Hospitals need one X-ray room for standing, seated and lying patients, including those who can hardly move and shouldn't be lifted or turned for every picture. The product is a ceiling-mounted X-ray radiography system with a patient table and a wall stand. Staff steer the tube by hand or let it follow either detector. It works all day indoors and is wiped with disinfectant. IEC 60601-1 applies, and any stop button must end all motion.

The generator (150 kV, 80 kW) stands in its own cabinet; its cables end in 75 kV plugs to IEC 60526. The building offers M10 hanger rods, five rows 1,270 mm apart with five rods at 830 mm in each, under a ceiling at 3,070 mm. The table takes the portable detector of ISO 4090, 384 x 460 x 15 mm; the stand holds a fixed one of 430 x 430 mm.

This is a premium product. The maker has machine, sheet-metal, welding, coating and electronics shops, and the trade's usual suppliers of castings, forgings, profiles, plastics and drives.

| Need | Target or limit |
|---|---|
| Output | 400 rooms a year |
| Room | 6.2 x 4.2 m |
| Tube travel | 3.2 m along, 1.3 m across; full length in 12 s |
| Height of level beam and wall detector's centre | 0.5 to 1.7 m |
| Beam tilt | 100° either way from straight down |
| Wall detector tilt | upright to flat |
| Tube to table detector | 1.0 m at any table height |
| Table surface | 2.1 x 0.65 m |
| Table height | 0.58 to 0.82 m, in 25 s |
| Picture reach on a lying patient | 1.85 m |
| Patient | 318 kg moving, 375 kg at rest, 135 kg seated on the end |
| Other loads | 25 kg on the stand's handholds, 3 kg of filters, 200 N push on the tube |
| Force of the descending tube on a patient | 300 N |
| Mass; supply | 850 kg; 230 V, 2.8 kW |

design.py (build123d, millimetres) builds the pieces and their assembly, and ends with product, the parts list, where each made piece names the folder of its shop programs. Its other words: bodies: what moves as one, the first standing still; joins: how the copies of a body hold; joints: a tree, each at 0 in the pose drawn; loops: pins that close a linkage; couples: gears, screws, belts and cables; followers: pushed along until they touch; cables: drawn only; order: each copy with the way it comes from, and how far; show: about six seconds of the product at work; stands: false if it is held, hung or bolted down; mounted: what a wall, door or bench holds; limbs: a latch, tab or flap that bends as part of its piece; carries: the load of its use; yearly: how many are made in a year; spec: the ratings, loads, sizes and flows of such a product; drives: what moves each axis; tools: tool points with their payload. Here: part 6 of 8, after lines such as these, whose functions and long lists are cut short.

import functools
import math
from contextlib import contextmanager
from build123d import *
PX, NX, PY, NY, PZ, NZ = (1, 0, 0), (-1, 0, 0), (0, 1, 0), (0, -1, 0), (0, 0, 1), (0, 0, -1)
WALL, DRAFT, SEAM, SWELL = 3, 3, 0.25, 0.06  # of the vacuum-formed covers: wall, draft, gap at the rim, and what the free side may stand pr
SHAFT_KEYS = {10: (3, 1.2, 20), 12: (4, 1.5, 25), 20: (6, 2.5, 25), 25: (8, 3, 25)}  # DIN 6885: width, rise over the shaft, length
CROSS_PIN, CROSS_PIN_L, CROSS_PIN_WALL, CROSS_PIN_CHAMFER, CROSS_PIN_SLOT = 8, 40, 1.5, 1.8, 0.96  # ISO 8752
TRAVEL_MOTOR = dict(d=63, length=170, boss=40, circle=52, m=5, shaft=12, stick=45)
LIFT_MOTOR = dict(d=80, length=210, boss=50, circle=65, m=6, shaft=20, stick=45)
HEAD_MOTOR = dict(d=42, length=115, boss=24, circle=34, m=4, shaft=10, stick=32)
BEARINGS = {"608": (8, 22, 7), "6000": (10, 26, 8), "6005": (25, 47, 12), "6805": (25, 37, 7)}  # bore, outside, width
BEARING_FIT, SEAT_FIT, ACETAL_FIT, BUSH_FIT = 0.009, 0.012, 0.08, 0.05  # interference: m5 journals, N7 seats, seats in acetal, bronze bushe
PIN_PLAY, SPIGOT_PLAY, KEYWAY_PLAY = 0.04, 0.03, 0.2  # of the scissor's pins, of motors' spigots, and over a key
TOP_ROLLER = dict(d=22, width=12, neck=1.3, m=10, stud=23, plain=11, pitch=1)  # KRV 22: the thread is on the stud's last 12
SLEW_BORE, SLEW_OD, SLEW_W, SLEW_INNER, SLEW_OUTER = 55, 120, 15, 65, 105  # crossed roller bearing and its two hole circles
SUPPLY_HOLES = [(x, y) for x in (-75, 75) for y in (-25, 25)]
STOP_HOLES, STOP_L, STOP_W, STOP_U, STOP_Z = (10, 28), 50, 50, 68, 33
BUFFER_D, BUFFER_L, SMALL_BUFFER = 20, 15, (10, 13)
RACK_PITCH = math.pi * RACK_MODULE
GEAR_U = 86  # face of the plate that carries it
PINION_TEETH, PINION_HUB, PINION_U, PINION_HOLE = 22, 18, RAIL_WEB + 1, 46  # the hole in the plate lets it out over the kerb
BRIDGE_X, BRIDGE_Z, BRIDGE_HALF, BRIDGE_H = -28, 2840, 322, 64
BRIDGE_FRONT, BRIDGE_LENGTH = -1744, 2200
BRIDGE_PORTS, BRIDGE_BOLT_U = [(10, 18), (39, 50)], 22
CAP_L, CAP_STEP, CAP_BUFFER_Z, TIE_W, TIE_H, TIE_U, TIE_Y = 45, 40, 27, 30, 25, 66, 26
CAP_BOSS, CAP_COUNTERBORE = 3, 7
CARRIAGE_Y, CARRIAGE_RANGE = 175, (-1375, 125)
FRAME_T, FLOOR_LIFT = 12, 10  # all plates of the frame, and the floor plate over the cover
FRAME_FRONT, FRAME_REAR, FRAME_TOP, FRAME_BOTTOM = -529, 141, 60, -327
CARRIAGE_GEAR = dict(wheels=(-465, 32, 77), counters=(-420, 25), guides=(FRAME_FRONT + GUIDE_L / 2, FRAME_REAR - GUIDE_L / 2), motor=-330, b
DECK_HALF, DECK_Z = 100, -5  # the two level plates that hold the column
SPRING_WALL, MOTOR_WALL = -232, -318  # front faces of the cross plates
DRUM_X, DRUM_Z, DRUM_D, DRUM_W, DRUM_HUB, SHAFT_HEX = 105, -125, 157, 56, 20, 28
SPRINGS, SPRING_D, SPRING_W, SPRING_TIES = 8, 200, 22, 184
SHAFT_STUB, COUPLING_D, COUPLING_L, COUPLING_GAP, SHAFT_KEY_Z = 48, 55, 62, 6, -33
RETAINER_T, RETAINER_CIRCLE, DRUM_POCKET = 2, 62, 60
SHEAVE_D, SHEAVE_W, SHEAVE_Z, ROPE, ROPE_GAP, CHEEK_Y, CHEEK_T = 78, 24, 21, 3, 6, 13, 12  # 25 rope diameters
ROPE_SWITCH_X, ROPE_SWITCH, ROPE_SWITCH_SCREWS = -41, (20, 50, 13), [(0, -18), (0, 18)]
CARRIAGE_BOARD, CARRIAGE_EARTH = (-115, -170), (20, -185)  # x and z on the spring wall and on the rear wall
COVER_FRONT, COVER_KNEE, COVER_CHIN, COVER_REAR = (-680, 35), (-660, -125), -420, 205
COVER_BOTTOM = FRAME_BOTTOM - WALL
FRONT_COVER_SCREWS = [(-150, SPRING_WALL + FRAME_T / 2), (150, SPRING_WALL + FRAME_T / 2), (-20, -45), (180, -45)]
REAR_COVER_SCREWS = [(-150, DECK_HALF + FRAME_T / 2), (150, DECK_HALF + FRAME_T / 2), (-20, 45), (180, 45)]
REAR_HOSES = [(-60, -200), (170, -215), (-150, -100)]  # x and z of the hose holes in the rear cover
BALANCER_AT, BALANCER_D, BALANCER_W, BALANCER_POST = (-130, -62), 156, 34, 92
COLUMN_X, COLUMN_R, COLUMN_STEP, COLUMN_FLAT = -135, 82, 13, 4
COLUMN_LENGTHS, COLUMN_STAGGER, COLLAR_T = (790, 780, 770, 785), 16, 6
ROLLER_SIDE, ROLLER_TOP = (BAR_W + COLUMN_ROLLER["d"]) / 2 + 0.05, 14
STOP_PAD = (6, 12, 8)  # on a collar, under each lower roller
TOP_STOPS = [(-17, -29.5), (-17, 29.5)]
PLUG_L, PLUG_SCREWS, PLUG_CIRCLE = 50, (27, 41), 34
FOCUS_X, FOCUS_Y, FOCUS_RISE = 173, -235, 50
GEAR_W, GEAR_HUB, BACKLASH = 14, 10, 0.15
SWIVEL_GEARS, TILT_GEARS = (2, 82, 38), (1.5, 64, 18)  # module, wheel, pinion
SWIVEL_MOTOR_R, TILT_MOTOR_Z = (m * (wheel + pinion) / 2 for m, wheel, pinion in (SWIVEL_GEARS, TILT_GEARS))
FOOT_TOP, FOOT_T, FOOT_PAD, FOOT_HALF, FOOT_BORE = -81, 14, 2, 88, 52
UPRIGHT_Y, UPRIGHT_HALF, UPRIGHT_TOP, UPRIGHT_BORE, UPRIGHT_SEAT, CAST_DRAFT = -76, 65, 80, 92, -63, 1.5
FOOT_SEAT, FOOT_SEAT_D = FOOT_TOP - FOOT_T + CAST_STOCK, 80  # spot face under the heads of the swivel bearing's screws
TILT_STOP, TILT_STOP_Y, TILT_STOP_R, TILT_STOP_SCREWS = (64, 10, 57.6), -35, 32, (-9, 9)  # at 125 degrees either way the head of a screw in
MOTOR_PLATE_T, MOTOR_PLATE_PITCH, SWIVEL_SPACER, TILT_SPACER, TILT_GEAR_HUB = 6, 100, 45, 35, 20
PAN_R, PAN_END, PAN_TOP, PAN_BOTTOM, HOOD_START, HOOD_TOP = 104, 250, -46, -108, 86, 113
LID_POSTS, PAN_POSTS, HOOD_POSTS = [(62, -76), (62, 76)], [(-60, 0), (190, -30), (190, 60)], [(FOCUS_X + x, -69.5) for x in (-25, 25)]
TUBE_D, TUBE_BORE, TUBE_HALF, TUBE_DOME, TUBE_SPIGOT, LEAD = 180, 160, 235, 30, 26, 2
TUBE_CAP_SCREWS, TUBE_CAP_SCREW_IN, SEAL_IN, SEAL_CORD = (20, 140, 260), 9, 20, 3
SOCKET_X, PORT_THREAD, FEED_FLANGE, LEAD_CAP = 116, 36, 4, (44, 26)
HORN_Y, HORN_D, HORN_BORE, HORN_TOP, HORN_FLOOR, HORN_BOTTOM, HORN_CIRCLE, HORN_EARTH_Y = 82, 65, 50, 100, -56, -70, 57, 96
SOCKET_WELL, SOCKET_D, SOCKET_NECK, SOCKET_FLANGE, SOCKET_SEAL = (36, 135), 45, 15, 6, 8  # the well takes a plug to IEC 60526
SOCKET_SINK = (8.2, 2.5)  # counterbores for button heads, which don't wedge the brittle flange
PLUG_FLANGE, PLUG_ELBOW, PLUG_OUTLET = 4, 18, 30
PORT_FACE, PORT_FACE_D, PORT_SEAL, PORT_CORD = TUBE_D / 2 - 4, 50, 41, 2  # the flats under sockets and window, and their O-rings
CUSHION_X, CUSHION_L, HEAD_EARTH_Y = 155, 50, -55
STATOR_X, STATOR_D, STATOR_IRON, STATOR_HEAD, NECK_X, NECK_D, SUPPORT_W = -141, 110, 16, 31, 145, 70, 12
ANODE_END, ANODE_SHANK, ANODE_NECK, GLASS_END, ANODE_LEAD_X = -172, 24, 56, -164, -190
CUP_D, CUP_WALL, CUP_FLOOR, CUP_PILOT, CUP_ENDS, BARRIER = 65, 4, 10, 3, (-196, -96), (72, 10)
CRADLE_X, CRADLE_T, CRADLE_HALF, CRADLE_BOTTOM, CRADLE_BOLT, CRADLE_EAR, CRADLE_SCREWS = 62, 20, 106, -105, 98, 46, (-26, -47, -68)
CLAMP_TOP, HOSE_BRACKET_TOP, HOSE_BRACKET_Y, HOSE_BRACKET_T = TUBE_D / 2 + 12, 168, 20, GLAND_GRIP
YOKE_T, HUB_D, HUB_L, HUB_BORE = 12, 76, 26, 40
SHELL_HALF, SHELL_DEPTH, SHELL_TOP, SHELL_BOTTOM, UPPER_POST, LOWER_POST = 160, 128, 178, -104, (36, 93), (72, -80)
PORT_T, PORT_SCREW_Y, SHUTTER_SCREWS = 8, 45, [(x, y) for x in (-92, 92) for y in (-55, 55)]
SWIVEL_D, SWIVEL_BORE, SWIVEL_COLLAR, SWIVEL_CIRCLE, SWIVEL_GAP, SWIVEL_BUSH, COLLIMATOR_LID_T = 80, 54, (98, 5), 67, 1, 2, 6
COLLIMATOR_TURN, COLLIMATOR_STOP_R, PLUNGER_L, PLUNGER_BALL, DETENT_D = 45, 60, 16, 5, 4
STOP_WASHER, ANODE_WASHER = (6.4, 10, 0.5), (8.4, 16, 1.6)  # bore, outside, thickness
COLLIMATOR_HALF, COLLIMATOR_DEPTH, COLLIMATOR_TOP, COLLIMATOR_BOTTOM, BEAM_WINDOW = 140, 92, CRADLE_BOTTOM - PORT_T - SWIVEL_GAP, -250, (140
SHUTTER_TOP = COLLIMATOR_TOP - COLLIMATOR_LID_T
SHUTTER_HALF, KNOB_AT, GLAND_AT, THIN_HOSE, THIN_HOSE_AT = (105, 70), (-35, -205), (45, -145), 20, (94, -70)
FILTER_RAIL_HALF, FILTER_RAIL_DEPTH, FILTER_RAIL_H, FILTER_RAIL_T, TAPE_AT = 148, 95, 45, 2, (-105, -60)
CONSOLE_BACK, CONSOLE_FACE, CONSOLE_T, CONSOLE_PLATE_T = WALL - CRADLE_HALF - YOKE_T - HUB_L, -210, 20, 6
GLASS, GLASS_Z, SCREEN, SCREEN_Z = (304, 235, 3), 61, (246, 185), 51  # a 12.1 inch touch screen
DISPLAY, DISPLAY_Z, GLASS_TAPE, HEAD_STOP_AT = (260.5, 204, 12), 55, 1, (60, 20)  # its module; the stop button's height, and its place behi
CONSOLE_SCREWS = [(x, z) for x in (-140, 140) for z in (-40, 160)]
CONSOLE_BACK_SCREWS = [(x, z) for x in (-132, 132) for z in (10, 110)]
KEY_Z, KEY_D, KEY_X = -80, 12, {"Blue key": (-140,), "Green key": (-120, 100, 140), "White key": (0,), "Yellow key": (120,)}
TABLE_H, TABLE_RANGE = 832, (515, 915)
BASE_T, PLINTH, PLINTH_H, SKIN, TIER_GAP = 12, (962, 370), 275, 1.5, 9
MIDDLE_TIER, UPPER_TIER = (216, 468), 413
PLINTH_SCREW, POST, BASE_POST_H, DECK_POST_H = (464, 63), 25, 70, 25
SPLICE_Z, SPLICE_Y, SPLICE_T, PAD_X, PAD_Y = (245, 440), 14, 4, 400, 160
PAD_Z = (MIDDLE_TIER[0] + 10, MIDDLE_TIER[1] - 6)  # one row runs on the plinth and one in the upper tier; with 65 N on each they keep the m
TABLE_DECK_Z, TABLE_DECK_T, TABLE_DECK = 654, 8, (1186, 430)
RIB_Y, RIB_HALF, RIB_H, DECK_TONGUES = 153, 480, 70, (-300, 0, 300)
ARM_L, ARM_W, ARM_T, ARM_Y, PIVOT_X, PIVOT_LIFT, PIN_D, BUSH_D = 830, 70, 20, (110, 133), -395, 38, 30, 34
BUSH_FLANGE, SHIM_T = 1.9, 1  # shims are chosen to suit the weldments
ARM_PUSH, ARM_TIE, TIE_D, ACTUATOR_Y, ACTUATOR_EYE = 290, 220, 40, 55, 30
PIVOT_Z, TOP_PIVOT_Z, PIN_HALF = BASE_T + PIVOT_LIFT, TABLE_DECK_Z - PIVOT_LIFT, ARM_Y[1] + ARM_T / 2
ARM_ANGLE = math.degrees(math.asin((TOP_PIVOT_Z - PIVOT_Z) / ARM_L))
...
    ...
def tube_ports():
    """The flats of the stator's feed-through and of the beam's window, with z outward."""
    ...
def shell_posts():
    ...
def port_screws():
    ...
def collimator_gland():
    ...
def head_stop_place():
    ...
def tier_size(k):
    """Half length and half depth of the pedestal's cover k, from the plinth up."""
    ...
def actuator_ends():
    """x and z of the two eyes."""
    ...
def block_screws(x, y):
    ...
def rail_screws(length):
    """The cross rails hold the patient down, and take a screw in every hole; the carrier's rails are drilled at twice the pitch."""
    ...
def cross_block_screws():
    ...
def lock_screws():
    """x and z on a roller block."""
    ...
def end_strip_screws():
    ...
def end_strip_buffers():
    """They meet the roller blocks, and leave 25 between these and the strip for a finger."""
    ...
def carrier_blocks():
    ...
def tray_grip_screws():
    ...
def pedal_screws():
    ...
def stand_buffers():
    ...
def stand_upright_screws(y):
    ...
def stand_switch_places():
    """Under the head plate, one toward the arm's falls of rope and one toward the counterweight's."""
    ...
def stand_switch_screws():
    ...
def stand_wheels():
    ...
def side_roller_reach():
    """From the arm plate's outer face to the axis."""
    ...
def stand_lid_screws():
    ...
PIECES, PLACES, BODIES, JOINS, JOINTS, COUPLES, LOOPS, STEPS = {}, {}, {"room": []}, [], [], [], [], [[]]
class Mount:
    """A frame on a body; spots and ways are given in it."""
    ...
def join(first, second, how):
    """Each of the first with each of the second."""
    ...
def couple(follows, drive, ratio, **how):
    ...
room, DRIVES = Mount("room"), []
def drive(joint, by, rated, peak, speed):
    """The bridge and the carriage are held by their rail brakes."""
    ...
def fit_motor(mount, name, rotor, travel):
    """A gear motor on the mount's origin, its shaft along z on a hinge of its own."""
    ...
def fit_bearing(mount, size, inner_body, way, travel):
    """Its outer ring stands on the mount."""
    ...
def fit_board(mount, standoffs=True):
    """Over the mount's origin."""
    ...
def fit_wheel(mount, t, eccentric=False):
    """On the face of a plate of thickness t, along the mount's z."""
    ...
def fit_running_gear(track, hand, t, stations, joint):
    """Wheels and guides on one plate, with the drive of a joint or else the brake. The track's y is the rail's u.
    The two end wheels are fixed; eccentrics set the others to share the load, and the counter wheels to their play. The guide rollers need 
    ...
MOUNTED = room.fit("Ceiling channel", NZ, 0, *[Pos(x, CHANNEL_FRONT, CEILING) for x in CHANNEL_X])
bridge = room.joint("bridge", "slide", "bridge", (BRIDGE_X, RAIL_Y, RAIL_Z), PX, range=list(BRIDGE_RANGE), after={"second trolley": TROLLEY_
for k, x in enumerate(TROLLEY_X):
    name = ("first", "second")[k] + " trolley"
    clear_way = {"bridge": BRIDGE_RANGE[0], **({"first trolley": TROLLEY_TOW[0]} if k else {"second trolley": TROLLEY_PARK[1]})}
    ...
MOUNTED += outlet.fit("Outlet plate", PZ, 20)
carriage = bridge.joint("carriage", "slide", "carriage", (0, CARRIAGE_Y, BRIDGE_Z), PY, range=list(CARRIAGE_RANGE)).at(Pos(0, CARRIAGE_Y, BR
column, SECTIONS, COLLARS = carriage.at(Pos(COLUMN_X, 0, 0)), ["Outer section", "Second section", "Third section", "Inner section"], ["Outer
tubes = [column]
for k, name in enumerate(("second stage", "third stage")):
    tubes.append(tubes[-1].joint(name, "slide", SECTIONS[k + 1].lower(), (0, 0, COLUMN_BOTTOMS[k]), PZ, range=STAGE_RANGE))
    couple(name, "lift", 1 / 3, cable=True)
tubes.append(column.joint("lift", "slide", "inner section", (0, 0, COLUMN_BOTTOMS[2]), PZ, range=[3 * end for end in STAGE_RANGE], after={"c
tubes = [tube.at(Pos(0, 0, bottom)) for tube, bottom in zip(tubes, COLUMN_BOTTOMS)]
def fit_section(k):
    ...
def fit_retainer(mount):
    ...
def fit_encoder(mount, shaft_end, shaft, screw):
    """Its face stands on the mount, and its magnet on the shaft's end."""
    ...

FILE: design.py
def fit_balancer():
    """Drum shaft with its springs between the two walls, and the lift motor; gives the end of the carriage's earth wire."""
    spring_wall, rear_wall = carriage.at(Pos(0, SPRING_WALL, 0)), carriage.at(Pos(0, DECK_HALF, 0))
    axis = lambda y, way=PY: place((DRUM_X, y, DRUM_Z), way)
    drum = carriage.joint("drum", "hinge", "drum", (DRUM_X, 0, DRUM_Z), PY)
    wall = spring_wall.fit("Spring wall", PY, 0)
    fit_board(carriage.at(place((CARRIAGE_BOARD[0], SPRING_WALL, CARRIAGE_BOARD[1]), NY)))
    outer, front = fit_bearing(carriage.at(axis(SPRING_WALL)), "6005", "drum", PZ, 15)
    join(outer, wall, "press")
    fit_retainer(carriage.at(axis(SPRING_WALL, NY)))
    shaft = drum.fit("Drum shaft", PY, 55, axis(SPRING_WALL + FRAME_T) * Rot(0, 0, 180))
    drum.fit("Shaft key", PX, 8, place((DRUM_X + (BEARINGS["6005"][0] - SHAFT_KEYS[BEARINGS["6005"][0]][0]) / 2, SPRING_WALL + FRAME_T + SHAFT_KEY_Z, DRUM_Z), PX))
    for k in range(1, SPRINGS + 1):
        spot = axis(SPRING_WALL + FRAME_T + k * SPRING_W, NY)
        carriage.step(carriage.lay("Spring case", spot) + drum.lay("Spring roll", spot), PY, 340)
    carriage.screw("cap", 8, 190, upright(spring_ties(), SPRING_WALL + FRAME_T + SPRINGS * SPRING_W), NY)
    drum.fit("Rope drum", PY, 150, axis(0))
    drum.at(axis(0)).screw("set", 8, 16, [(0, 30, (DRUM_W + DRUM_HUB) / 2)], NY)
    wall = rear_wall.fit("Rear wall", PY, 20)
    outer, rear = fit_bearing(carriage.at(axis(DECK_HALF)), "6005", "drum", PZ, 15)
    join(outer, wall, "press")
    join(front + rear, shaft, "press")
    carriage.fit("Bearing retainer", PY, 5, axis(DECK_HALF + FRAME_T))
    fit_encoder(carriage.at(axis(DECK_HALF + FRAME_T + RETAINER_T)), drum.at(axis(DECK_HALF + FRAME_T)), shaft, 16)
    earth = carriage.at(place((CARRIAGE_EARTH[0], DECK_HALF + FRAME_T, CARRIAGE_EARTH[1]), PY)).earth()
    coupling = drum.at(axis(SPRING_WALL - COUPLING_GAP, NY))
    coupling.fit("Coupling", PZ, 40)
    coupling.screw("set", 8, 12, [(0, (BEARINGS["6005"][0] + BEARING_FIT) / 2 + 12, 12)], NY)
    with carriage.group("lift motor", NY, 40):
        carriage.fit("Motor wall", NY, 0, Pos(0, MOTOR_WALL, 0))
        motor = carriage.step(carriage.lay("Lift motor", axis(MOTOR_WALL)) + drum.lay("Lift motor shaft", axis(MOTOR_WALL)), NY, 50)
        carriage.at(axis(MOTOR_WALL)).screw("sunk", 6, 20, level(motor_holes(LIFT_MOTOR), FRAME_T), NZ)
    coupling.screw("set", 8, 16, [(0, LIFT_MOTOR["shaft"] / 2 + 16, COUPLING_L - 12)], NY)
    couple("drum", "lift", 360 / math.pi / (DRUM_D + ROPE), cable=True)
    drive("lift", motor, 930, 1400, 150)  # upward, through the freewheel; the springs take 600 to 800 N off it, and a cassette turned on by one tie screw adds 2 N
    return earth


def fit_column():
    with column.group("telescope", NZ, 0):
        for k in (3, 2, 1, 0):
            fit_section(k)
        for k in range(3):
            with tubes[k].group("collar", NZ, 600):
                ring_ = tubes[k].fit(COLLARS[k], NZ, 0, Pos(0, 0, -COLLAR_T))
                pads = [Pos(*on_flat(k + 1, turn, side * ROLLER_SIDE, -1.5 - STOP_PAD[0] / 2)) * Rot(0, 0, turn) for turn in bar_turns(k) for side in (-1, 1)]
                join(tubes[k].fit("Stop pad", PZ, 10, *pads), ring_, "glue")
            tubes[k].screw("sunk", 4, 16, level(collar_screws(k), -COLLAR_T), PZ)
    carriage.fit("Floor plate", PZ, 330, Pos(0, 0, FRAME_BOTTOM + FLOOR_LIFT))
    axis = carriage.at(place((COLUMN_X + (SHEAVE_D - ROPE) / 2, 0, SHEAVE_Z), PY))
    with carriage.group("column plate", PZ, 60):
        carriage.fit("Column plate", PZ, 0, Pos(0, 0, DECK_Z))
        sheave = axis.joint("rope sheave", "hinge", "rope sheave", (0, 0, 0), PZ)
        with carriage.group("sheave block", PZ, 50):  # pressed together on the bench, from the pin outward
            with sheave.group("sheave", PZ, 0):
                wheel = sheave.fit("Rope sheave", PZ, 0)
                with axis.group("sheave pin", PZ, 45):
                    outer, inner = fit_bearing(sheave.at(Pos(0, 0, SHEAVE_W / 2 - BEARINGS["608"][2])), "608", "carriage", PZ, 0)
                    pin = axis.pin(8, 50, (0, 0, 25), NZ)
                last_outer, last_inner = fit_bearing(sheave.at(Pos(0, 0, -SHEAVE_W / 2)), "608", "carriage", NZ, 25)  # on both its rings at once
            cheeks = [carriage.fit("Sheave cheek", way, 15, Pos(COLUMN_X + (SHEAVE_D - ROPE) / 2, y, SHEAVE_Z))[0] for y, way in ((CHEEK_Y, PY), (-CHEEK_Y - CHEEK_T, NY))]
        join(outer + last_outer, wheel, "press")
        join(pin, cheeks + inner + last_inner, "press")
        carriage.screw("sunk", 5, 25, level(cheek_screws(), DECK_Z), PZ)
        carriage.screw("set", 4, 10, [(COLUMN_X + (SHEAVE_D - ROPE) / 2, side * (CHEEK_Y + CHEEK_T / 2), SHEAVE_Z + 14) for side in (-1, 1)], NZ)
        switch = carriage.at(Pos(ROPE_SWITCH_X, 0, DECK_Z + FRAME_T))
        switch.fit("Rope switch", PZ, 10)
        switch.screw("cap", 4, 25, level(ROPE_SWITCH_SCREWS, ROPE_SWITCH[2]), NZ)
        post_length = 3 * COLUMN_STAGGER - SMALL_BUFFER[1]
        column.standoff(4, post_length, level(TOP_STOPS, DECK_Z), NZ)
        column.fit("Small buffer", NZ, 10, *[place(p, NZ) for p in level(TOP_STOPS, DECK_Z - post_length)])
    column.screw("cap", 4, 25, level(column_screws(), DECK_Z + FRAME_T), NZ)


with carriage.group("carriage", NY, CARRIAGE_Y + COVER_REAR - BRIDGE_FRONT + 20):
    with carriage.group("column", NX, 0):
        fit_column()
    with carriage.group("balancer", PX, 500):
        carriage_earth = fit_balancer()
    for hand in (-1, 1):
        face, way = hand * (BRIDGE_HALF - GEAR_U), (hand, 0, 0)
        with carriage.group("side plate", way, 250):
            carriage.fit("Left side plate" if hand < 0 else "Right side plate", way, 0, Pos(face, 0, 0))
            if pinion_ := fit_running_gear(carriage.at(Pos(hand * BRIDGE_HALF, 0, 0) * Rot(0, 0, 90 * hand)), hand, FRAME_T, CARRIAGE_GEAR, "carriage" if hand < 0 else None):
                couple("carriage pinion", "carriage", -360 / (RACK_PITCH * PINION_TEETH), between=pinion_ + ["Bridge rack-1"], unit=True)
        carriage.screw("sunk", 6, 25, abreast(frame_screws(), face), (-hand, 0, 0))
    carriage.fit("Cover spacer", NZ, 5, *[Pos(x, y, FRAME_BOTTOM) for x, y in FRONT_COVER_SCREWS[2:] + REAR_COVER_SCREWS[2:]])
    for name, screws, way in (("Front", FRONT_COVER_SCREWS, NY), ("Rear", REAR_COVER_SCREWS, PY)):
        cover = carriage.fit(name + " carriage cover", way, 560)
        carriage.screw("button", 4, 12, level(screws[:2], COVER_BOTTOM - SWELL), PZ)
        carriage.screw("button", 4, 25, level(screws[2:], COVER_BOTTOM - SWELL), PZ)
    for spot in REAR_HOSES:
        join(carriage.at(rear_hose_place(*spot)).fit("Hose gland", PZ, 10), cover, "snap")
    post_ = carriage.at(place((BRIDGE_HALF - GEAR_U, *BALANCER_AT), PX))
    post_.fit("Balancer spacer", PZ, 100)
    post_.fit("Hose balancer", PZ, 10, Pos(0, 0, BALANCER_POST))
    post_.screw("cap", 8, 140, [(0, 0, BALANCER_POST + BALANCER_W)], NZ)
for end, y in ((-1, BRIDGE_FRONT), (1, BRIDGE_FRONT + BRIDGE_LENGTH)):
    for hand in (1, -1):
        cap = bridge.at(place((end * hand * BRIDGE_HALF, y, BRIDGE_Z), (0, end, 0), (-end, 0, 0)))
        with cap.group("cap", PZ, 20):
            cap.fit("Left bridge cap" if hand > 0 else "Right bridge cap", PZ, 0)
            cap.fit("Rail buffer", NZ, 14, place((hand * STOP_U, CAP_BUFFER_Z, 0), NZ))
        cap.screw("cap", 5, 50, [(hand * u, z, CAP_L - CAP_COUNTERBORE) for u, z in BRIDGE_PORTS], NZ)
    tie = bridge.at(Pos(0, y + end * TIE_Y, BRIDGE_Z + CAP_STEP))
    tie.fit("Bridge tie", PZ, 30)
    tie.screw("cap", 6, 40, [(side * (BRIDGE_HALF - TIE_U), 0, TIE_H) for side in (-1, 1)], NZ)

# ---- L-block
wrist = tubes[3].at(Pos(0, 0, FOCUS_RISE))
arm = wrist.joint("swivel", "hinge", "arm", (0, 0, FOOT_TOP), PZ, range=[-180, 180])
head = arm.joint("tilt", "hinge", "head", (FOCUS_X, UPRIGHT_Y, 0), PY, range=[-120, 120]).at(Pos(FOCUS_X, FOCUS_Y, 0))


def fit_head_drive(mount, joint, spacer, length, gears, wheel, turn):
    """Motor, plate and pinion on two spacers that rise along the mount's z."""
    ends = [(side * MOTOR_PLATE_PITCH / 2, 0) for side in (-1, 1)]
    mount.fit(spacer, PZ, 5, *[Pos(*p) for p in ends])
    face = mount.at(Pos(0, 0, length + MOTOR_PLATE_T) * Rot(180, 0, turn))
    with mount.group(joint + " drive", PZ, 40):
        mount.fit("Motor plate", PZ, 0, Pos(0, 0, length))
        motor, shaft = fit_motor(face, "Head", joint + " pinion", 40)
        mount.screw("sunk", 4, 16, level(motor_holes(HEAD_MOTOR), length), PZ)
        shaft = shaft.at(Pos(0, 0, MOTOR_PLATE_T + 4))
        pinion_ = shaft.fit(joint.capitalize() + " pinion", PZ, 30)
        shaft.screw("set", 4, 6, [(0, HEAD_MOTOR["shaft"] / 2 + 6, GEAR_HUB / 2)], NY)
    mount.screw("cap", 6, length + 15, level(ends, length + MOTOR_PLATE_T), NZ)
    return motor, pinion_ + wheel


with arm.group("L-block", NZ, 200):
    arm.fit("L-block", NZ, 0)
    seat = Pos(0, 0, FOOT_TOP + FOOT_PAD)
    arm.step(wrist.lay("Slew outer ring", seat) + arm.lay("Slew inner ring", seat), PZ, 20)
    arm.screw("cap", 5, 25, level(slew_holes(SLEW_INNER), FOOT_SEAT), PZ)
    wheel = wrist.fit("Swivel gear", PZ, 20, Pos(0, 0, -FOCUS_RISE - GEAR_W))
    wrist.screw("sunk", 5, 25, level(slew_holes(SLEW_OUTER), -FOCUS_RISE), NZ)
    seat = place((FOCUS_X, UPRIGHT_Y, 0), NY)
    arm.step(arm.lay("Slew outer ring", seat) + arm.at(body="head").lay("Slew inner ring", seat), NY, 20)
    arm.screw("cap", 5, 25, tilt_ring_screws(True), NY)
    arm.screw("sunk", 5, 30, tilt_ring_screws(False), NY)
    hub = arm.at(place((FOCUS_X, UPRIGHT_Y, 0), PY), "head")
    tilt_wheel = hub.fit("Tilt gear", PZ, 40)
    hub.screw("sunk", 5, 40, level(slew_holes(SLEW_INNER)[::2], TILT_GEAR_HUB + GEAR_W), NZ)
    arm.fit("Tilt stop", PZ, 20, Pos(FOCUS_X, TILT_STOP_Y, FOOT_TOP))
    arm.screw("cap", 5, 25, level(tilt_stop_screws(), FOOT_TOP - FOOT_T), PZ)
    hub.screw("cap", 6, 16, [(0, -TILT_STOP_R, TILT_GEAR_HUB + GEAR_W)], NZ)  # its head meets the stop
    motor, gears = fit_head_drive(arm.at(place((FOCUS_X, UPRIGHT_SEAT, TILT_MOTOR_Z), PY)), "tilt", "Short motor spacer", TILT_SPACER, TILT_GEARS, tilt_wheel, 0)
    couple("tilt pinion", "tilt", TILT_GEARS[1] / TILT_GEARS[2], between=gears)
    drive("tilt", motor, 33, 60, 30)
    motor, gears = fit_head_drive(arm.at(swivel_motor_place()), "swivel", "Long motor spacer", SWIVEL_SPACER, SWIVEL_GEARS, wheel, 0)
    couple("swivel pinion", "swivel", -SWIVEL_GEARS[1] / SWIVEL_GEARS[2], between=gears)
    drive("swivel", motor, 22, 44, 40)
    arm.standoff(4, PAN_TOP - FOOT_TOP, level(LID_POSTS, FOOT_TOP), PZ)
    arm.fit("Arm lid", PZ, 20, Pos(0, 0, PAN_TOP))
    arm.screw("button", 4, 10, level(LID_POSTS, PAN_TOP + WALL), NZ)
    arm.standoff(4, HOOD_TOP - WALL - UPRIGHT_TOP, level(HOOD_POSTS, UPRIGHT_TOP), PZ)
    arm.fit("Arm hood", PZ, 170, Pos(0, 0, PAN_TOP))
    arm.screw("button", 4, 10, level(HOOD_POSTS, HOOD_TOP + SWELL), NZ)
    arm.standoff(4, FOOT_TOP - FOOT_T - PAN_BOTTOM - WALL, level(PAN_POSTS, FOOT_TOP - FOOT_T), NZ)
wrist.screw("cap", 8, 25, level(ring(PLUG_CIRCLE, 4, 45), 1 - FOCUS_RISE - GEAR_W), PZ)
arm.fit("Arm pan", NZ, 70, place((0, 0, PAN_TOP), NZ))
arm.screw("button", 4, 8, level(PAN_POSTS, PAN_BOTTOM - SWELL), PZ)

# ---- tube head
yokes = {side: head.at(place((0, side * CRADLE_HALF, 0), (0, side, 0), (-side, 0, 0))) for side in (-1, 1)}
yokes[1].fit("Head hub", NZ, 10, Pos(0, 0, YOKE_T))
yokes[1].fit("Yoke plate", NZ, 10)
yokes[1].screw("sunk", 5, 45, level(slew_holes(SLEW_INNER), 0), PZ)
collimator = head.joint("collimator", "hinge", "collimator", (0, 0, COLLIMATOR_TOP), PZ, range=[-COLLIMATOR_TURN, COLLIMATOR_TURN], holds_by=["Friction ring-1", "Collimator lid-1"])
BALL_RISE = math.sqrt(PLUNGER_BALL ** 2 - DETENT_D ** 2) / 2
ball = head.at(Pos(0, -COLLIMATOR_STOP_R, COLLIMATOR_TOP + BALL_RISE)).joint("detent", "slide", "detent ball", (0, 0, 0), PZ, range=[0, PLUNGER_BALL / 2 - BALL_RISE + 0.1])
with head.group("tube frame", NY, 40):
    port = head.fit("Port plate", NZ, 0, Pos(0, 0, CRADLE_BOTTOM - PORT_T))
    head.fit("Tube cradle", PZ, 10, *[Pos(side * CRADLE_X, 0, 0) for side in (-1, 1)])
    head.screw("sunk", 6, 20, level(port_screws(), CRADLE_BOTTOM - PORT_T), PZ)
    join(head.fit("Friction ring", NZ, 5, Pos(0, 0, COLLIMATOR_TOP - 0.5)) + head.fit("Collimator bush", PZ, 15, Pos(0, 0, CRADLE_BOTTOM)), port, "glue")
    flange = collimator.fit("Collimator flange", PZ, 20, Pos(0, 0, COLLIMATOR_TOP))
    with collimator.group("shutter", NZ, 15):
        shutter = collimator.fit("Shutter unit", NZ, 0, Pos(0, 0, SHUTTER_TOP))
        collimator.fit("Collimator lid", PZ, 10, Pos(0, 0, SHUTTER_TOP))
        collimator.screw("sunk", 5, 16, level(SHUTTER_SCREWS, COLLIMATOR_TOP), NZ)
        collimator.fit("Stop washer", PZ, 5, Pos(0, COLLIMATOR_STOP_R, COLLIMATOR_TOP))  # keeps the screw's end off the shutter unit
        collimator.screw("cap", 6, 6, [(0, COLLIMATOR_STOP_R, COLLIMATOR_TOP + STOP_WASHER[2])], NZ)  # its head runs in the port plate's slot
    collimator.screw("sunk", 4, 20, level(ring(SWIVEL_CIRCLE, 6), CRADLE_BOTTOM + SWIVEL_BUSH + SWIVEL_COLLAR[1]), NZ)
    join(collimator.fit("Port shield", PZ, 10), flange, "glue")
    head.step(head.lay("Plunger case", Pos(0, -COLLIMATOR_STOP_R, COLLIMATOR_TOP + 0.5)) + ball.lay("Plunger ball"), PZ, 15)
for side in (-1, 1):
    head.screw("cap", 6, 35, abreast(yoke_screws(1), side * (CRADLE_X + CRADLE_T / 2)), (-side, 0, 0))
with head.group("tube", PZ, 200):
    housing = head.fit("Tube housing", PZ, 0)
    horns = head.fit("Tube horn", PY, 50, *[Pos(side * SOCKET_X, 0, 0) for side in (-1, 1)])
    join(horns, housing, "weld")
    liner = head.fit("Lead liner", PX, 480)
    join(liner, housing, "glue")
    for side, horn in zip((-1, 1), horns):
        join(head.fit("Horn liner", PZ, 170, Pos(side * SOCKET_X, 0, 0)), [horn], "glue")
    along = lambda x: place((x, 0, 0), PX)
    with head.group("insert", PX, 480):
        insert = head.step(head.lay("Insert envelope", along(0)) + head.lay("Insert anode", along(0)) + head.lay("Insert cathode", along(0)), PX, 0)
        cup_ = head.fit("Anode cup", NX, 90, along(0))
        head.fit("Anode washer", NX, 30, along(ANODE_END - CUP_FLOOR))
        head.screw("button", 8, 25, [(ANODE_END - CUP_FLOOR, 0, 0)], PX)
        stator = head.fit("Tube stator", NX, 110, along(STATOR_X))
        supports = head.fit("Stator support", NX, 70, along(STATOR_X + 2 - SUPPORT_W)), head.fit("Neck support", PX, 70, along(NECK_X - SUPPORT_W / 2))
        mount = head.fit("Anode support", NX, 40, along(ANODE_END - SUPPORT_W - 1))
    join(insert[1:], insert[:1], "press")  # the insert comes sealed from its maker, glass to metal, and its anode turns in it
    join(mount, cup_ + liner, "glue")
    join(cup_, stator, "glue")
    join(supports[0], stator + liner, "glue")
    join(supports[1], insert[:1] + liner, "glue")
    join(head.fit("Oil cushion", PX, 90, along(CUSHION_X) * Rot(0, 0, 160)), liner, "glue")
    for end in (-1, 1):
        cap = head.at(place((end * TUBE_HALF, 0, 0), (end, 0, 0), (0, end, 0)))
        with cap.group("tube cap", PZ, 45):
            plug = cap.fit("Tube cap", PZ, 0)
            disc = cap.fit("Lead disc", NZ, 10, Pos(0, 0, -TUBE_SPIGOT - LEAD))
            join(disc, plug + cap.fit("End barrier", NZ, 10, Pos(0, 0, -TUBE_SPIGOT - LEAD - BARRIER[1])), "glue")
            cap.fit("Tube seal", NZ, 10, Pos(0, 0, -SEAL_IN))
        for spot, way in tube_cap_screws(end):
            head.screw("sunk", 4, 20, [spot], way)
    for port, name in zip(tube_ports(), ("Stator feed-through", "Beam window")):
        head.at(port).fit("Port seal", PZ, 10, Pos(0, 0, 0.3 * PORT_CORD))
        head.at(port).fit(name, PZ, 15)
    join(head.at(tube_ports()[0]).fit("Lead cap", PZ, 15, Pos(0, 0, FEED_FLANGE)), ["Stator feed-through-1"], "glue")
    mouths = {side: head.at(Pos(side * SOCKET_X, HORN_Y, HORN_TOP)) for side in (-1, 1)}
    for mouth in mouths.values():
        with mouth.group("socket", PZ, 150):
            mouth.fit("HV socket", PZ, 0)
            mouth.fit("Socket seal", NZ, 140, Pos(0, 0, -SOCKET_SEAL))
        mouth.screw("button", 4, 12, level(ring(HORN_CIRCLE, 3, 90), SOCKET_FLANGE - SOCKET_SINK[1]), NZ)
    tube_earth = head.at(place((-SOCKET_X, HORN_EARTH_Y, HORN_BOTTOM), NZ)).earth()
clamps = head.fit("Tube clamp", PZ, 110, *[Pos(side * CRADLE_X, 0, 0) for side in (-1, 1)])
head.screw("cap", 6, 60, [(a * CRADLE_X, b * CRADLE_BOLT, CRADLE_EAR) for a in (-1, 1) for b in (-1, 1)], NZ, then=(0, 0, 120))
join(clamps, ["Tube housing-1"], "clamp")
head_earth = head.at(Pos(-CRADLE_X, HEAD_EARTH_Y, CLAMP_TOP)).earth(travel=50)
for side, mouth in mouths.items():
    mouth.fit("HV plug", PZ, 145, Pos(0, 0, SOCKET_FLANGE) * Rot(0, 0, 90 + 90 * side))
    mouth.screw("button", 4, 20, level(ring(HORN_CIRCLE, 3, 30), SOCKET_FLANGE + PLUG_FLANGE), NZ)
strap = head.fit("Hose bracket", PZ, 20)
head.screw("button", 5, 12, level(hose_bracket_screws(), CLAMP_TOP + HOSE_BRACKET_T), NZ)
join(head.fit("Hose gland", PZ, 10, Pos(0, 0, HOSE_BRACKET_TOP)), strap, "snap")
console = head.at(place((0, CONSOLE_FACE, 0), NY))
console_back, floor = console.at(place((0, 0, -CONSOLE_T), NZ, NX)), CONSOLE_FACE - CONSOLE_BACK
with console.group("console", PZ, 20):  # it comes off whole by six screws, and opens from behind
    tub = console_back.fit("Console back", PZ, 0)
    console.fit("Console plate", PZ, 60, Pos(0, 0, floor + WALL))
    console.screw("button", 4, 8, level(CONSOLE_BACK_SCREWS, floor - SWELL), PZ)
    join(console_back.at(head_stop_place()).fit("Head stop button", PZ, 35), tub, "snap")
    yokes[-1].fit("Force sensor", NZ, 10, Pos(0, 0, YOKE_T))
    console.screw("cap", 5, 16, level(slew_holes(SLEW_INNER), floor + WALL + CONSOLE_PLATE_T), NZ)
    yokes[-1].fit("Yoke plate", NZ, 10)
    yokes[-1].screw("sunk", 5, 20, level(slew_holes(SLEW_INNER), 0), PZ)
    console.fit("Console spacer", PZ, 45, *[Pos(*p, floor + WALL + CONSOLE_PLATE_T) for p in CONSOLE_SCREWS])
    with console.group("bezel", PZ, 10):
        bezel = console.fit("Console frame", PZ, 0)
        tape = console.fit("Glass tape", PZ, 10, Pos(0, GLASS_Z, -GLASS[2]))
        join(bezel + console.fit("Cover glass", PZ, 10, Pos(0, GLASS_Z, 0)) + console.fit("Display", NZ, 20, Pos(0, DISPLAY_Z, -GLASS[2])), tape, "glue")
        for name, row in KEY_X.items():
            join(console.fit(name, PZ, 25, *[Pos(x, KEY_Z, 0) for x in row]), bezel, "snap")
    console.screw("cap", 4, 60, level(CONSOLE_SCREWS, floor - SWELL), PZ)
for side in (-1, 1):
    head.screw("cap", 6, 35, abreast(yoke_screws(-1), side * (CRADLE_X + CRADLE_T / 2)), (-side, 0, 0))
for side in (-1, 1):
    half = head.at(place((0, 0, 0), (side, 0, 0), (0, side, 0)))
    half.standoff(4, SHELL_HALF - WALL - CRADLE_X - CRADLE_T // 2, level(shell_posts(), CRADLE_X + CRADLE_T / 2), PZ)
    half.fit("Tube cover", PZ, 270)
    half.screw("button", 4, 10, level(shell_posts(), SHELL_HALF + SWELL), NZ)
hood = collimator.at(place((0, 0, COLLIMATOR_TOP), NZ))
cover = hood.fit("Collimator cover", PZ, 140)
join(hood.at(collimator_gland()).fit("Thin hose gland", PZ, 10), cover, "snap")
filters = collimator.at(Pos(0, 0, COLLIMATOR_BOTTOM - SWELL))
filters.fit("Filter rail", NZ, 10)
filters.screw("button", 4, 16, level(SHUTTER_SCREWS, -FILTER_RAIL_T), PZ)
filters.fit("Dose meter", NX, 300, Pos(0, 0, FILTER_RAIL_T - FILTER_RAIL_H))
filters.screw("button", 4, 10, [(0, side * (FILTER_RAIL_DEPTH - 9), -FILTER_RAIL_H) for side in (-1, 1)], PZ)
for side in (-1, 1):
    join(collimator.fit("Shutter knob", (side, 0, 0), 50, place((side * SHUTTER_HALF[0], *KNOB_AT), (side, 0, 0))), shutter, "press")


# ---- table
LIFT_RANGE = [h - TABLE_H for h in TABLE_RANGE]
deck = room.joint("table lift", "slide", "deck", (0, 0, TABLE_DECK_Z), PZ, range=LIFT_RANGE)
outer_arms = room.joint("outer arms", "hinge", "outer arms", (PIVOT_X, 0, PIVOT_Z), PY, range=[-10, 27]).at(Pos(PIVOT_X, 0, PIVOT_Z) * Rot(0, -ARM_ANGLE, 0))
inner_arms = deck.joint("inner arms", "hinge", "inner arms", (PIVOT_X, 0, TOP_PIVOT_Z), PY, range=[-27, 10]).at(Pos(PIVOT_X, 0, TOP_PIVOT_Z) * Rot(0, ARM_ANGLE, 0))
middle_tier = room.joint("middle cover", "slide", "middle cover", (0, 0, MIDDLE_TIER[0]), PZ, range=[end / 2 for end in LIFT_RANGE])
SIDES, HALF_TURNS = (-1, 1), (Location(), Rot(0, 0, 180))
LOOPS.append({"between": ["outer arms", "inner arms"], "at": outer_arms.point(ARM_L / 2, 0, 0), "axis": PY})
LOOPS.append({"between": ["middle cover", "inner arms"], "at": outer_arms.point(ARM_L / 2, 0, 0), "axis": PY, "type": "slot", "along": PX})


def fit_arms(mount, name, y, bushes, out):
    """Welded, bored in line, and then bushed."""
    tie = mount.fit(name + " tie", PY, 0, Pos(ARM_L / 2 + ARM_TIE, 0, 0))
    arms = [mount.fit(name, (0, side, 0), 10, Pos(0, side * y, 0)) for side in SIDES]
    for side, arm_ in zip(SIDES, arms):
        join(arm_, tie, "weld")
        join(mount.fit("Arm bush", (0, side * out, 0), 25, *[place((x, side * (y + out * ARM_T / 2), 0), (0, side * out, 0)) for x in bushes]), arm_, "press")


def fit_scissor_pin(mount, name, half, eyes, length):
    """Along the mount's y axis; set screws down its z lock the pin in the two eyes that have no bush."""
    if half == PIN_HALF:
        y = ARM_Y[0] + ARM_T / 2 + (BUSH_FLANGE if eyes == ARM_Y[1] else 0)
        mount.fit("Shim ring", PZ, 60, *[place((0, side * (y + 0.05), 0), (0, side, 0)) for side in SIDES])
    pin = mount.fit(name, NY, 2 * half + 60, place((0, 0, 0), PY))
    for side in SIDES:
        mount.circlip(PIN_D, pin, (0, side * (half + 0.25), 0), (0, side, 0))
    mount.screw("set", 6, length, [(0, side * eyes, (PIN_D - PIN_PLAY) / 2 + length) for side in SIDES], NZ)


def fit_spacers(mount):
    """Between the actuators' eyes, on the mount's y axis."""
    side = (ARM_Y[0] - ARM_T / 2 + ACTUATOR_Y + ACTUATOR_EYE / 2) / 2
    mount.fit("Middle spacer", NX, 60)
    mount.fit("Side spacer", NX, 60, Pos(0, -side, 0), Pos(0, side, 0))


with room.group("table base", PZ, 20):
    base = room.fit("Table base", PZ, 0)
    lugs = room.fit("Pivot lug", PZ, 10, *[Pos(PIVOT_X, side * ARM_Y[0], PIVOT_Z) for side in SIDES])
    join(lugs + room.fit("Roller track", PZ, 10, *[Pos(0, side * ARM_Y[1], PIVOT_Z) for side in SIDES]), base, "weld")
    join(room.fit("Base post", PZ, 10, *[turn * Pos(side * PLINTH_SCREW[0], SKIN - tier_size(0)[1], BASE_T) for turn in HALF_TURNS for side in SIDES]), base, "weld")
    supply = room.at(Pos(*TABLE_SUPPLY, BASE_T))
    with supply.group("table supply", PZ, 40):
        supply.fit("Supply plate", PZ, 0)
        supply.fit("Power supply", PZ, 10, Pos(0, 0, SUPPLY_PLATE[2]))
        supply.screw("sunk", 4, 8, level(SUPPLY_HOLES, 0), PZ)
    supply.screw("cap", 4, 10, level(SUPPLY_PLATE_SCREWS, SUPPLY_PLATE[2]), NZ)
    fit_board(room.at(Pos(*TABLE_BOARD, BASE_T)))
    table_cord = room.at(Pos(*TABLE_CLIP, BASE_T) * Rot(0, 0, -90)).cord_clip()
    table_earth = room.at(Pos(*TABLE_EARTH, BASE_T) * Rot(0, 0, -90)).earth()
with outer_arms.group("outer arms", PX, 100):
    fit_arms(outer_arms, "Outer arm", ARM_Y[1], (0, ARM_L / 2), -1)
with inner_arms.group("inner arms", NX, 600):
    fit_arms(inner_arms, "Inner arm", ARM_Y[0], (0,), 1)
fit_scissor_pin(inner_arms.at(Pos(ARM_L / 2, 0, 0)), "Centre pin", PIN_HALF, ARM_Y[0], 20)

(x0, z0), (x1, z1), actuators = *actuator_ends(), []
for k, side in enumerate(SIDES):
    foot = room.at(Pos(x0, side * ACTUATOR_Y, z0) * Rot(0, -math.degrees(math.atan2(z1 - z0, x1 - x0)), 0))
    actuators.append(foot.frame)
    name, length = ("near", "far")[k] + " actuator", math.hypot(x1 - x0, z1 - z0)
    case = foot.joint(name, "hinge", name, (0, 0, 0), PY, range=[-45, 45])
    rod = case.joint(name + " stroke", "slide", name + " rod", (length, 0, 0), PX, range=[-115, 35])
    pair = room.step(case.lay("Actuator case") + rod.lay("Actuator rod", Pos(length, 0, 0)), NX, 300)
    LOOPS.append({"between": [name + " rod", "inner arms"], "at": rod.point(length, 0, 0), "axis": PY})
drive("table lift", pair, 5000, 5600, 20)
fit_spacers(room.at(Pos(x0, 0, z0)))
fit_scissor_pin(room.at(Pos(x0, 0, z0)), "Pivot pin", PIN_HALF, ARM_Y[0], 16)
fit_spacers(Mount("inner arms", Pos(x1, 0, z1)))
fit_scissor_pin(inner_arms.at(Pos(ARM_PUSH, 0, 0)), "Push pin", ARM_Y[0] + ARM_T / 2, ARM_Y[0], 20)
for side in SIDES:
    inner_arms.fit("Scissor roller", (0, side, 0), 45, place((ARM_L, side * (ARM_Y[0] + ARM_T / 2), 0), (0, side, 0)))

with deck.group("deck", PZ, 80):
    plate = deck.fit("Table deck", PZ, 0, Pos(0, 0, TABLE_DECK_Z))
    lugs = deck.fit("Pivot lug", NZ, 10, *[Pos(PIVOT_X, side * ARM_Y[1], TOP_PIVOT_Z) * Rot(180, 0, 0) for side in SIDES])
    join(lugs + deck.fit("Roller track", NZ, 10, *[Pos(0, side * ARM_Y[0], TOP_PIVOT_Z) * Rot(180, 0, 0) for side in SIDES]), plate, "weld")
    join(deck.fit("Deck post", NZ, 10, *[turn * Pos(side * PLINTH_SCREW[0], SKIN - tier_size(2)[1], TABLE_DECK_Z - DECK_POST_H) for turn in HALF_TURNS for side in SIDES]), plate, "weld")
    join(deck.fit("Deck rib", NZ, 10, *[Pos(0, side * RIB_Y, TABLE_DECK_Z) for side in SIDES]), plate, "weld")
fit_scissor_pin(deck.at(Pos(PIVOT_X, 0, TOP_PIVOT_Z) * Rot(180, 0, 0)), "Pivot pin", PIN_HALF, ARM_Y[1], 16)
for side in SIDES:
    outer_arms.fit("Scissor roller", (0, -side, 0), 45, place((ARM_L, side * (ARM_Y[1] - ARM_T / 2), 0), (0, -side, 0)))

on_deck = deck.at(Pos(0, 0, TABLE_DECK_Z + TABLE_DECK_T))
carrier = on_deck.joint("table detector", "slide", "carrier", (0, 0, GUIDE_RAIL_H), PX, range=[-CARRIER_RUN, CARRIER_RUN])
for side in SIDES:
    y = side * CARRIER_RAIL_Y
    on_deck.step(on_deck.lay("Carrier rail", Pos(0, y, 0)) + carrier.lay("Guide carriage", *[Pos(end * CARRIER_BLOCK_X, y, 0) for end in SIDES]), PZ, 30)
    on_deck.screw("cap", 4, 16, [(x, y, 10) for x in rail_screws(CARRIER_RAIL_L)], NZ)
drive("table detector", on_deck.step(on_deck.lay("Belt axis") + carrier.lay("Belt slider"), PZ, 30), 100, 180, 200)
on_deck.screw("cap", 5, 20, [(x, 0, 12) for x in BELT_AXIS_SCREWS], NZ, then=(0, 0, 60))
carrier = carrier.at(Pos(0, 0, GUIDE_RAIL_H))
carrier.fit("Detector carrier", PZ, 10)
carrier.screw("button", 4, 8, [(*p, CARRIER_T) for block in carrier_blocks() + [(0, 0)] for p in block_screws(*block)], NZ)
tray = carrier.joint("tray", "slide", "tray", (0, 0, TRAY_Z - CROSS_Z), PY, range=[-TRAY_OUT, 0], holds_by=["Slide runner-1", "Slide channel-1"]).at(Pos(0, 0, TRAY_Z - CROSS_Z))
wall = CARRIER[0] / 2 - CARRIER_T
with tray.group("tray", NY, 600):
    pan = tray.fit("Detector tray", PZ, 0)
    for turn in HALF_TURNS:
        slide = tray.at(turn * Pos(-wall, 0, 0))
        slide.step(slide.at(body="carrier").lay("Slide channel") + slide.lay("Slide runner"), NX, 10)
        slide.screw("button", 4, 8, [(SLIDE_T + CARRIER_T, y, 0) for y in SLIDE_SCREWS], NX)
    tray.fit("Tray handle", PZ, 10, Pos(0, 0, CARRIER_T - TRAY_H / 2))
    tray.screw("button", 4, 12, level(tray_grip_screws(), -TRAY_H / 2), PZ)
    join(tray.fit("Glide pad", PZ, 10, *[Pos(0, side * (CASSETTE[1] / 2 + 6.5), CARRIER_T - TRAY_H / 2) for side in SIDES]), pan, "glue")  # these six locate the cassette
    for side in SIDES:
        join(tray.fit("Glide pad", (-side, 0, 0), 10, *[place((side * (wall - SLIDE_T - CARRIER_T), y, -9), (-side, 0, 0)) for y in (-120, 120)]), pan, "glue")
    join(tray.fit("Cassette", PZ, 40, Pos(0, 0, CARRIER_T - TRAY_H / 2)), pan, "rests")
for turn in HALF_TURNS:
    carrier.at(turn).screw("button", 4, 6, [(-CARRIER[0] / 2, y, TRAY_Z - CROSS_Z) for y in SLIDE_SCREWS], PX)
bed = carrier.at(Pos(0, 0, CARRIER_H - CARRIER_T - GRID_BAR[2]))
for turn in HALF_TURNS:
    with bed.group("grid bar", NY, 550):
        bar = bed.fit("Grid bar", PZ, 0, turn)
        join(bed.at(turn).fit("Grid pad", NX, 10, *[Pos(TABLE_GRID_HALF + GRID_PAD[1] - 0.4, y, 0.5) * Rot(0, 0, -90) for y in (-150, 150)]), bar, "glue")
bed.fit("Table chambers", NY, 550)
carrier.screw("button", 4, 16, level(GRID_SCREWS, CARRIER_H), NZ)
bed.joint("table grid", "slide", "table grid", (0, 0, 0), PY, range=[-CARRIER[1], 0], comes_out=True, holds_by=["Grid pad-1", "Table grid-1"]).fit("Table grid", NY, 550)
receiver = on_deck.at(Pos(*RECEIVER_AT))
receiver.fit("Radio receiver", PZ, 10)
receiver.screw("button", 4, 10, level(RECEIVER_SCREWS, 3), NZ)

frame = on_deck.joint("top crosswise", "slide", "float frame", (CROSS_X, 0, GUIDE_RAIL_H), PY, range=[-CROSS_FLOAT, CROSS_FLOAT], holds_by=["Rail clamp unit-1", "Cross rail-1"]).at(Pos(0, 0, GUIDE_RAIL_H))
top = frame.joint("top lengthwise", "slide", "top", (0, 0, TOP_ROLLER_Z - CROSS_Z), PX, range=[-TOP_FLOAT, TOP_FLOAT], holds_by=["Top lock-1", "Lock strip-1"]).at(Pos(0, 0, TABLE_H - CROSS_Z))
with frame.group("float frame", PZ, 60):
    for side in SIDES:
        beam = frame.at(Pos(side * CROSS_X, 0, 0))
        with beam.group("cross beam", (side, 0, 0), 10):
            profile = beam.fit("Cross beam", PZ, 0, Rot(0, 0, 90 + 90 * side))
            beam.fit("Thick grommet", (-side, 0, 0), 10, place((-side * CROSS_W / 2, 0, CROSS_H / 2), (-side, 0, 0)))
            under = beam.at(place((0, 0, 0), NZ, PY))
            blocks = under.at(body="deck")
            under.fit("Cross rail", PZ, 30)
            under.screw("cap", 4, 20, [(x, 0, 10) for x in rail_screws(CROSS_RAIL_L)], NZ)
            for end in SIDES:  # they run on from the rail's ends
                blocks.fit("Guide carriage", (end, 0, 0), CROSS_FLOAT + GUIDE_BLOCK_L + 10, Pos(end * CROSS_BLOCK_Y, 0, 0))
            blocks.fit("Rail clamp unit", PZ, 30)
            for end in SIDES:
                stop = beam.at(Rot(0, 0, 90 - 90 * end) * Pos(0, CROSS_STOP_Y, 0))
                with stop.group("cross stop", NZ, 10):
                    stop.fit("Cross stop", NZ, 0)
                    stop.fit("Rail buffer", NY, 14, place((0, 0, CROSS_BUFFER_Z), NY))
                stop.screw("sunk", 6, 30, [(x, CROSS_STOP[1] / 2, -CROSS_STOP[2]) for x in CROSS_STOP_SCREWS], PZ)
                cap = beam.at(Rot(0, 0, 90 + 90 * end)).fit("Button cap" if side < 0 and end < 0 else "Beam cap", NY, 10, Pos(0, -CROSS_HALF, 0))
                join(cap, profile, "glue")
                if side < 0 and end < 0:
                    join(beam.fit("Stop button", NY, 35, place((STOP_BUTTON_AT[0], -CROSS_HALF - CROSS_CAP_T, STOP_BUTTON_AT[1]), NY)), cap, "snap")
                block, out = beam.at(Pos(0, end * ROLLER_BLOCK_Y, CROSS_H) * Rot(0, 0, 90 - 90 * side)), (0, side * end, 0)
                face = side * end * ROLLER_BLOCK[1] / 2
                block.fit("Roller block", PZ, 10)
                block.screw("sunk", 8, 45, level(ROLLER_BLOCK_SCREWS, ROLLER_BLOCK[2]), NZ)
                block.fit("Top roller", out, 25, place((0, face, TOP_ROLLER_Z - CROSS_Z - CROSS_H), out))
                block.fit("Top lock", out, 10, place((-LOCK_IN, face, TOP_ROLLER_Z - CROSS_Z - CROSS_H), out))
                block.screw("cap", 5, 50, upright(lock_screws(), -face), out)
        for end in SIDES:
            tie = frame.at(Pos(0, end * CROSS_TIE_Y, CROSS_H))
            if side < 0:
                tie.fit("Cross tie", PZ, 40)
            tie.screw("sunk", 6, 16, [(side * CROSS_X + x, 0, CROSS_TIE[1]) for x in CROSS_TIE_SCREWS], NZ)
deck.screw("cap", 4, 16, level(cross_block_screws(), TABLE_DECK_Z), PZ)
with top.group("top", PX, TOP_L):
    core = top.fit("Top core", PZ, 0, Pos(0, 0, PANEL_SKIN - PANEL_T))
    under = top.fit("Bottom skin", NZ, 5, Pos(0, 0, -PANEL_T))
    join(under, core, "glue")
    edges = []
    for turn in HALF_TURNS:
        rim = top.at(turn * Pos(0, -TOP_W / 2, 0))
        with rim.group("edge rail", NY, 20):
            edge = rim.fit("Edge rail", NY, 0)
            strips = rim.fit("Lock strip", PY, 20, Pos(0, EDGE_BOX, TOP_ROLLER_Z - TABLE_H))
            join(strips + rim.fit("Track strip", PY, 20, Pos(0, EDGE_W, TOP_ROLLER_Z - TABLE_H + TOP_ROLLER["d"] / 2)), edge, "glue")
        edges += edge
    join(edges, under, "glue")
    join(top.fit("Top skin", PZ, 5, Pos(0, 0, -PANEL_SKIN)), core + edges, "glue")
    join(top.at(Rot(0, 0, 180)).fit("Hand switch", NY, 10, Pos(-HAND_SWITCH_X, -TOP_W / 2, 0)), edge, "clamp")
for turn in HALF_TURNS:
    end = top.at(turn * Pos(TOP_L / 2 - END_T, 0, 0))
    with end.group("end strip", PX, 20):
        end.fit("End strip", PX, 0)
        end.fit("Top buffer", NX, 14, *[place(p, NX) for p in abreast(end_strip_buffers(), 0)])
    end.screw("sunk", 4, 25, abreast(end_strip_screws(), END_T), NX)

for turn in HALF_TURNS:
    room.at(turn).fit("Plinth half", NY, 200)
    room.at(turn).fit("Thin grommet", NY, 10, place((0, -tier_size(0)[1], PEDAL_LEAD_Z), NY))
    room.at(turn).screw("button", 4, 10, [(side * PLINTH_SCREW[0], -tier_size(0)[1], PLINTH_SCREW[1]) for side in SIDES], PY)
for k, turn in enumerate(HALF_TURNS):
    half, (x, y) = middle_tier.at(turn), tier_size(1)
    with half.group("middle cover", NY, 220):
        sheet = half.fit("Middle tier half", NY, 0)
        join(half.fit("Tier splice", NX, 5, Pos(x - SKIN, 0, 0)) + half.fit("Tier hanger", PY, 5), sheet, "weld")
        for z, skin, out in zip(PAD_Z, (SKIN, 0), SIDES):
            join(half.fit("Glide pad", (0, -out, 0), 10, *[place((side * PAD_X, skin - y, z), (0, -out, 0)) for side in SIDES]), sheet, "glue")
            for side in SIDES:
                join(half.fit("Glide pad", (side * out, 0, 0), 10, place((side * (x - skin), -PAD_Y, z), (side * out, 0, 0))), sheet, "glue")
for turn in HALF_TURNS:
    middle_tier.at(turn).screw("button", 4, 6, [(-tier_size(1)[0], -SPLICE_Y, z) for z in SPLICE_Z], PX)
for turn in HALF_TURNS:
    deck.at(turn).fit("Upper tier half", NY, 220)
    deck.at(turn).screw("button", 4, 10, [(side * PLINTH_SCREW[0], -tier_size(2)[1], TABLE_DECK_Z - DECK_POST_H / 2) for side in SIDES], PY)
deck.fit("Rear apron", NZ, 30, Pos(0, TABLE_DECK[1] / 2, 0))
deck.screw("button", 4, 10, [(x, TABLE_DECK[1] / 2 + APRON_T, TABLE_DECK_Z + TABLE_DECK_T / 2) for x in APRON_SCREW_X], NY)
deck.fit("Table apron", NY, 520)
for side in SIDES:
    deck.screw("button", 4, 10, [(side * APRON_HALF, y, TABLE_DECK_Z + TABLE_DECK_T / 2) for y in APRON_SCREW_Y], (-side, 0, 0))
pedals = room.at(Pos(0, -tier_size(0)[1] - 1, 0))
with pedals.group("pedals", NY, 20):
    MOUNTED += base + pedals.fit("Pedal plate", PZ, 0)  # the base is anchored to the floor, and the pedals' plate is bonded to it
    pedals.fit("Pedal", PZ, 10, *[Pos(PEDAL_PITCH * (k - 1.5), 0, PEDAL_PLATE[2]) for k in range(4)])
    pedals.screw("sunk", 4, 12, level(pedal_screws(), 0), PZ)

# ---- wall stand
stand = room.at(Pos(*STAND_AT, 0))
STAND_TRAVEL = [z - STAND_PIVOT[1] - PANEL_Z for z in STAND_RANGE]
bracket = stand.joint("stand lift", "slide", "stand arm", (STAND_WHEEL_X, 0, STAND_PIVOT[1]), PZ, range=STAND_TRAVEL).at(Pos(0, 0, STAND_PIVOT[1]))
weight = stand.joint("counterweight", "slide", "counterweight", (WEIGHT_X, 0, WEIGHT_TOP), PZ, range=[-end for end in STAND_TRAVEL[::-1]]).at(Pos(WEIGHT_X, 0, WEIGHT_TOP))
pivot = bracket.at(Pos(STAND_PIVOT[0], 0, 0))
detector = pivot.joint("stand tilt", "hinge", "wall detector", (0, 0, 0), NY, range=[-20, 90])
couple("counterweight", "stand lift", -1, cable=True)


def fit_stand_arm():
    outside = STAND_ARM_Y + STAND_ARM_T
    plates = bracket.fit("Near arm plate", NY, 0, Pos(0, -STAND_ARM_Y, 0))
    bracket.fit("Stand tie", PY, 10, *[place(p, PY) for p in upright(STAND_TIES, 0)])
    worm = pivot.lay("Worm gear motor", Pos(0, -STAND_ARM_Y, 0)) + detector.lay("Worm wheel", place((0, -STAND_ARM_Y, 0), PY))
    drive("stand tilt", pivot.step(worm, PY, 10), 120, 180, 8)
    pivot.screw("sunk", 6, 20, upright(WORM_SCREWS, -outside), PY)
    plates += bracket.fit("Far arm plate", PY, 10, Pos(0, STAND_ARM_Y, 0))
    for side, plate in zip(SIDES, plates):
        out = (0, side, 0)
        bracket.screw("sunk", 6, 25, upright(STAND_TIES, side * outside), (0, -side, 0))
        for x, z in stand_wheels():
            fit_wheel(bracket.at(place((x, side * outside, z), out)), STAND_ARM_T)
        for z in SIDE_ROLLERS:
            block = bracket.at(Pos(STAND_WHEEL_X, side * outside, z) * Rot(90 - 90 * side, 0, 0))
            block.fit("Side block", PY, 10)
            block.screw("cap", 5, 20, [(-SIDE_BLOCK[0] / 2, -STAND_ARM_T, s) for s in SIDE_BLOCK_SCREWS], PY)
            block.fit("Side roller", PX, 12, place((0, side_roller_reach(), 0), PX))
        outer, _ = fit_bearing(pivot.at(place((0, side * (outside - BEARINGS["6805"][2]), 0), out)), "6805", "wall detector", PZ, 12)
        join(outer, [plate], "press")
    shaft = detector.fit("Tilt shaft", NY, 250, place((0, 0, 0), PY))
    join(detector.fit("Spring pin", PX, 42, place((CROSS_PIN_L / 2, WORM_PIN_Y, 0), PX, PZ)), shaft + worm[1:], "press")
    for side in SIDES:
        y = side * (BRACKET_Y + BRACKET_T / 2)
        detector.fit("Tilt spacer", (0, side, 0), 20, place((0, side * outside, 0), (0, side, 0)))
        join(detector.fit("Tilt bracket", (0, side, 0), 20, Pos(0, y, 0)) + shaft, detector.fit("Spring pin", NX, 52, place((CROSS_PIN_L / 2, y, 0), PX, PZ)), "press")
    for name, z, way in (("Top arm lid", STAND_ARM_TOP + STAND_LID_T, PZ), ("Bottom arm lid", STAND_ARM_BOTTOM - STAND_LID_T, NZ)):
        lid = bracket.fit(name, way, 30)
        bracket.screw("button", 4, 10, level(stand_lid_screws(), z), (0, 0, -way[2]))
    join(bracket.fit("Stand hose gland", NZ, 10, place((*ARM_HOSE_AT, z), NZ)), lid, "snap")


def fit_counterweight():
    t = WEIGHT[2]
    weight.fit("Outer weight", NX, 0, Pos(-2 * t, 0, 0))
    weight.fit("Inner weight", PX, 10, Pos(-t, 0, 0))
    weight.fit("Inner weight", PX, 10)
    weight.fit("Inner weight", PX, 10, Pos(t, 0, 0))
    weight.screw("cap", 8, 80, abreast(WEIGHT_BOLTS, 2 * t), NX)
    for turn in HALF_TURNS:
        edge = weight.at(turn * Pos(0, WEIGHT[0] / 2, 0))
        edge.fit("Weight shoe", PY, 10, *[Pos(0, 0, z) for z in SHOE_Z])
        edge.screw("sunk", 5, 25, [(x * t / 2, SHOE[1], z) for x in SIDES for z in SHOE_Z], NY)


def fit_stand_head():
    x, z = STAND_DRUM
    stand.fit("Stand head plate", PZ, 0, Pos(0, 0, STAND_TOP))
    stand.fit("Rail buffer", NZ, 14, *[place((*p, STAND_TOP), NZ) for p in stand_buffers()])
    stand.fit("Motor upright", PZ, 10, Pos(x, STAND_MOTOR_Y, z))
    stand.screw("sunk", 6, 25, level(stand_upright_screws(STAND_MOTOR_Y - 6), STAND_TOP), PZ)
    face = stand.at(place((x, STAND_MOTOR_Y, z), NY))
    motor, shaft = fit_motor(face, "Stand lift", "stand drum", 50)
    face.screw("sunk", 5, 20, level(motor_holes(TRAVEL_MOTOR), 12), NZ)
    with shaft.group("stand drum", PZ, 40):
        drum = shaft.fit("Stand drum", PZ, 0)
        shaft.fit("Slip hub", NZ, 40, Pos(0, 0, SLIP_HUB_AT))
        shaft.screw("sunk", 4, 16, level(ring(SLIP_SCREWS, 4, 45), SLIP_HUB_AT), PZ)
    cheek = stand.fit("Bearing upright", NY, 20, Pos(x, STAND_BEARING_Y, z))
    stand.screw("sunk", 6, 25, level(stand_upright_screws(STAND_BEARING_Y - 6), STAND_TOP), PZ)
    outer, inner = fit_bearing(stand.at(place((x, STAND_BEARING_Y - 2, z), NY)), "6805", "stand drum", PZ, 15)
    join(outer, cheek, "press")
    join(inner, drum, "press")
    drum_end = STAND_MOTOR_Y - STAND_BEARING_Y + 2 + BEARINGS["6805"][2] + 0.5
    fit_encoder(stand.at(place((x, STAND_BEARING_Y - 12, z), NY) * Rot(0, 0, 90)), shaft.at(Pos(0, 0, drum_end)), drum, 12)
    stand.fit("Stand rope switch", NZ, 10, *stand_switch_places())
    stand.screw("cap", 4, 40, level(stand_switch_screws(), STAND_TOP - STAND_SWITCH[2]), PZ)
    couple("stand drum", "stand lift", 360 / math.pi / STAND_DRUM_D, cable=True)
    drive("stand lift", motor, 525, 900, 195)  # upward, through the freewheel
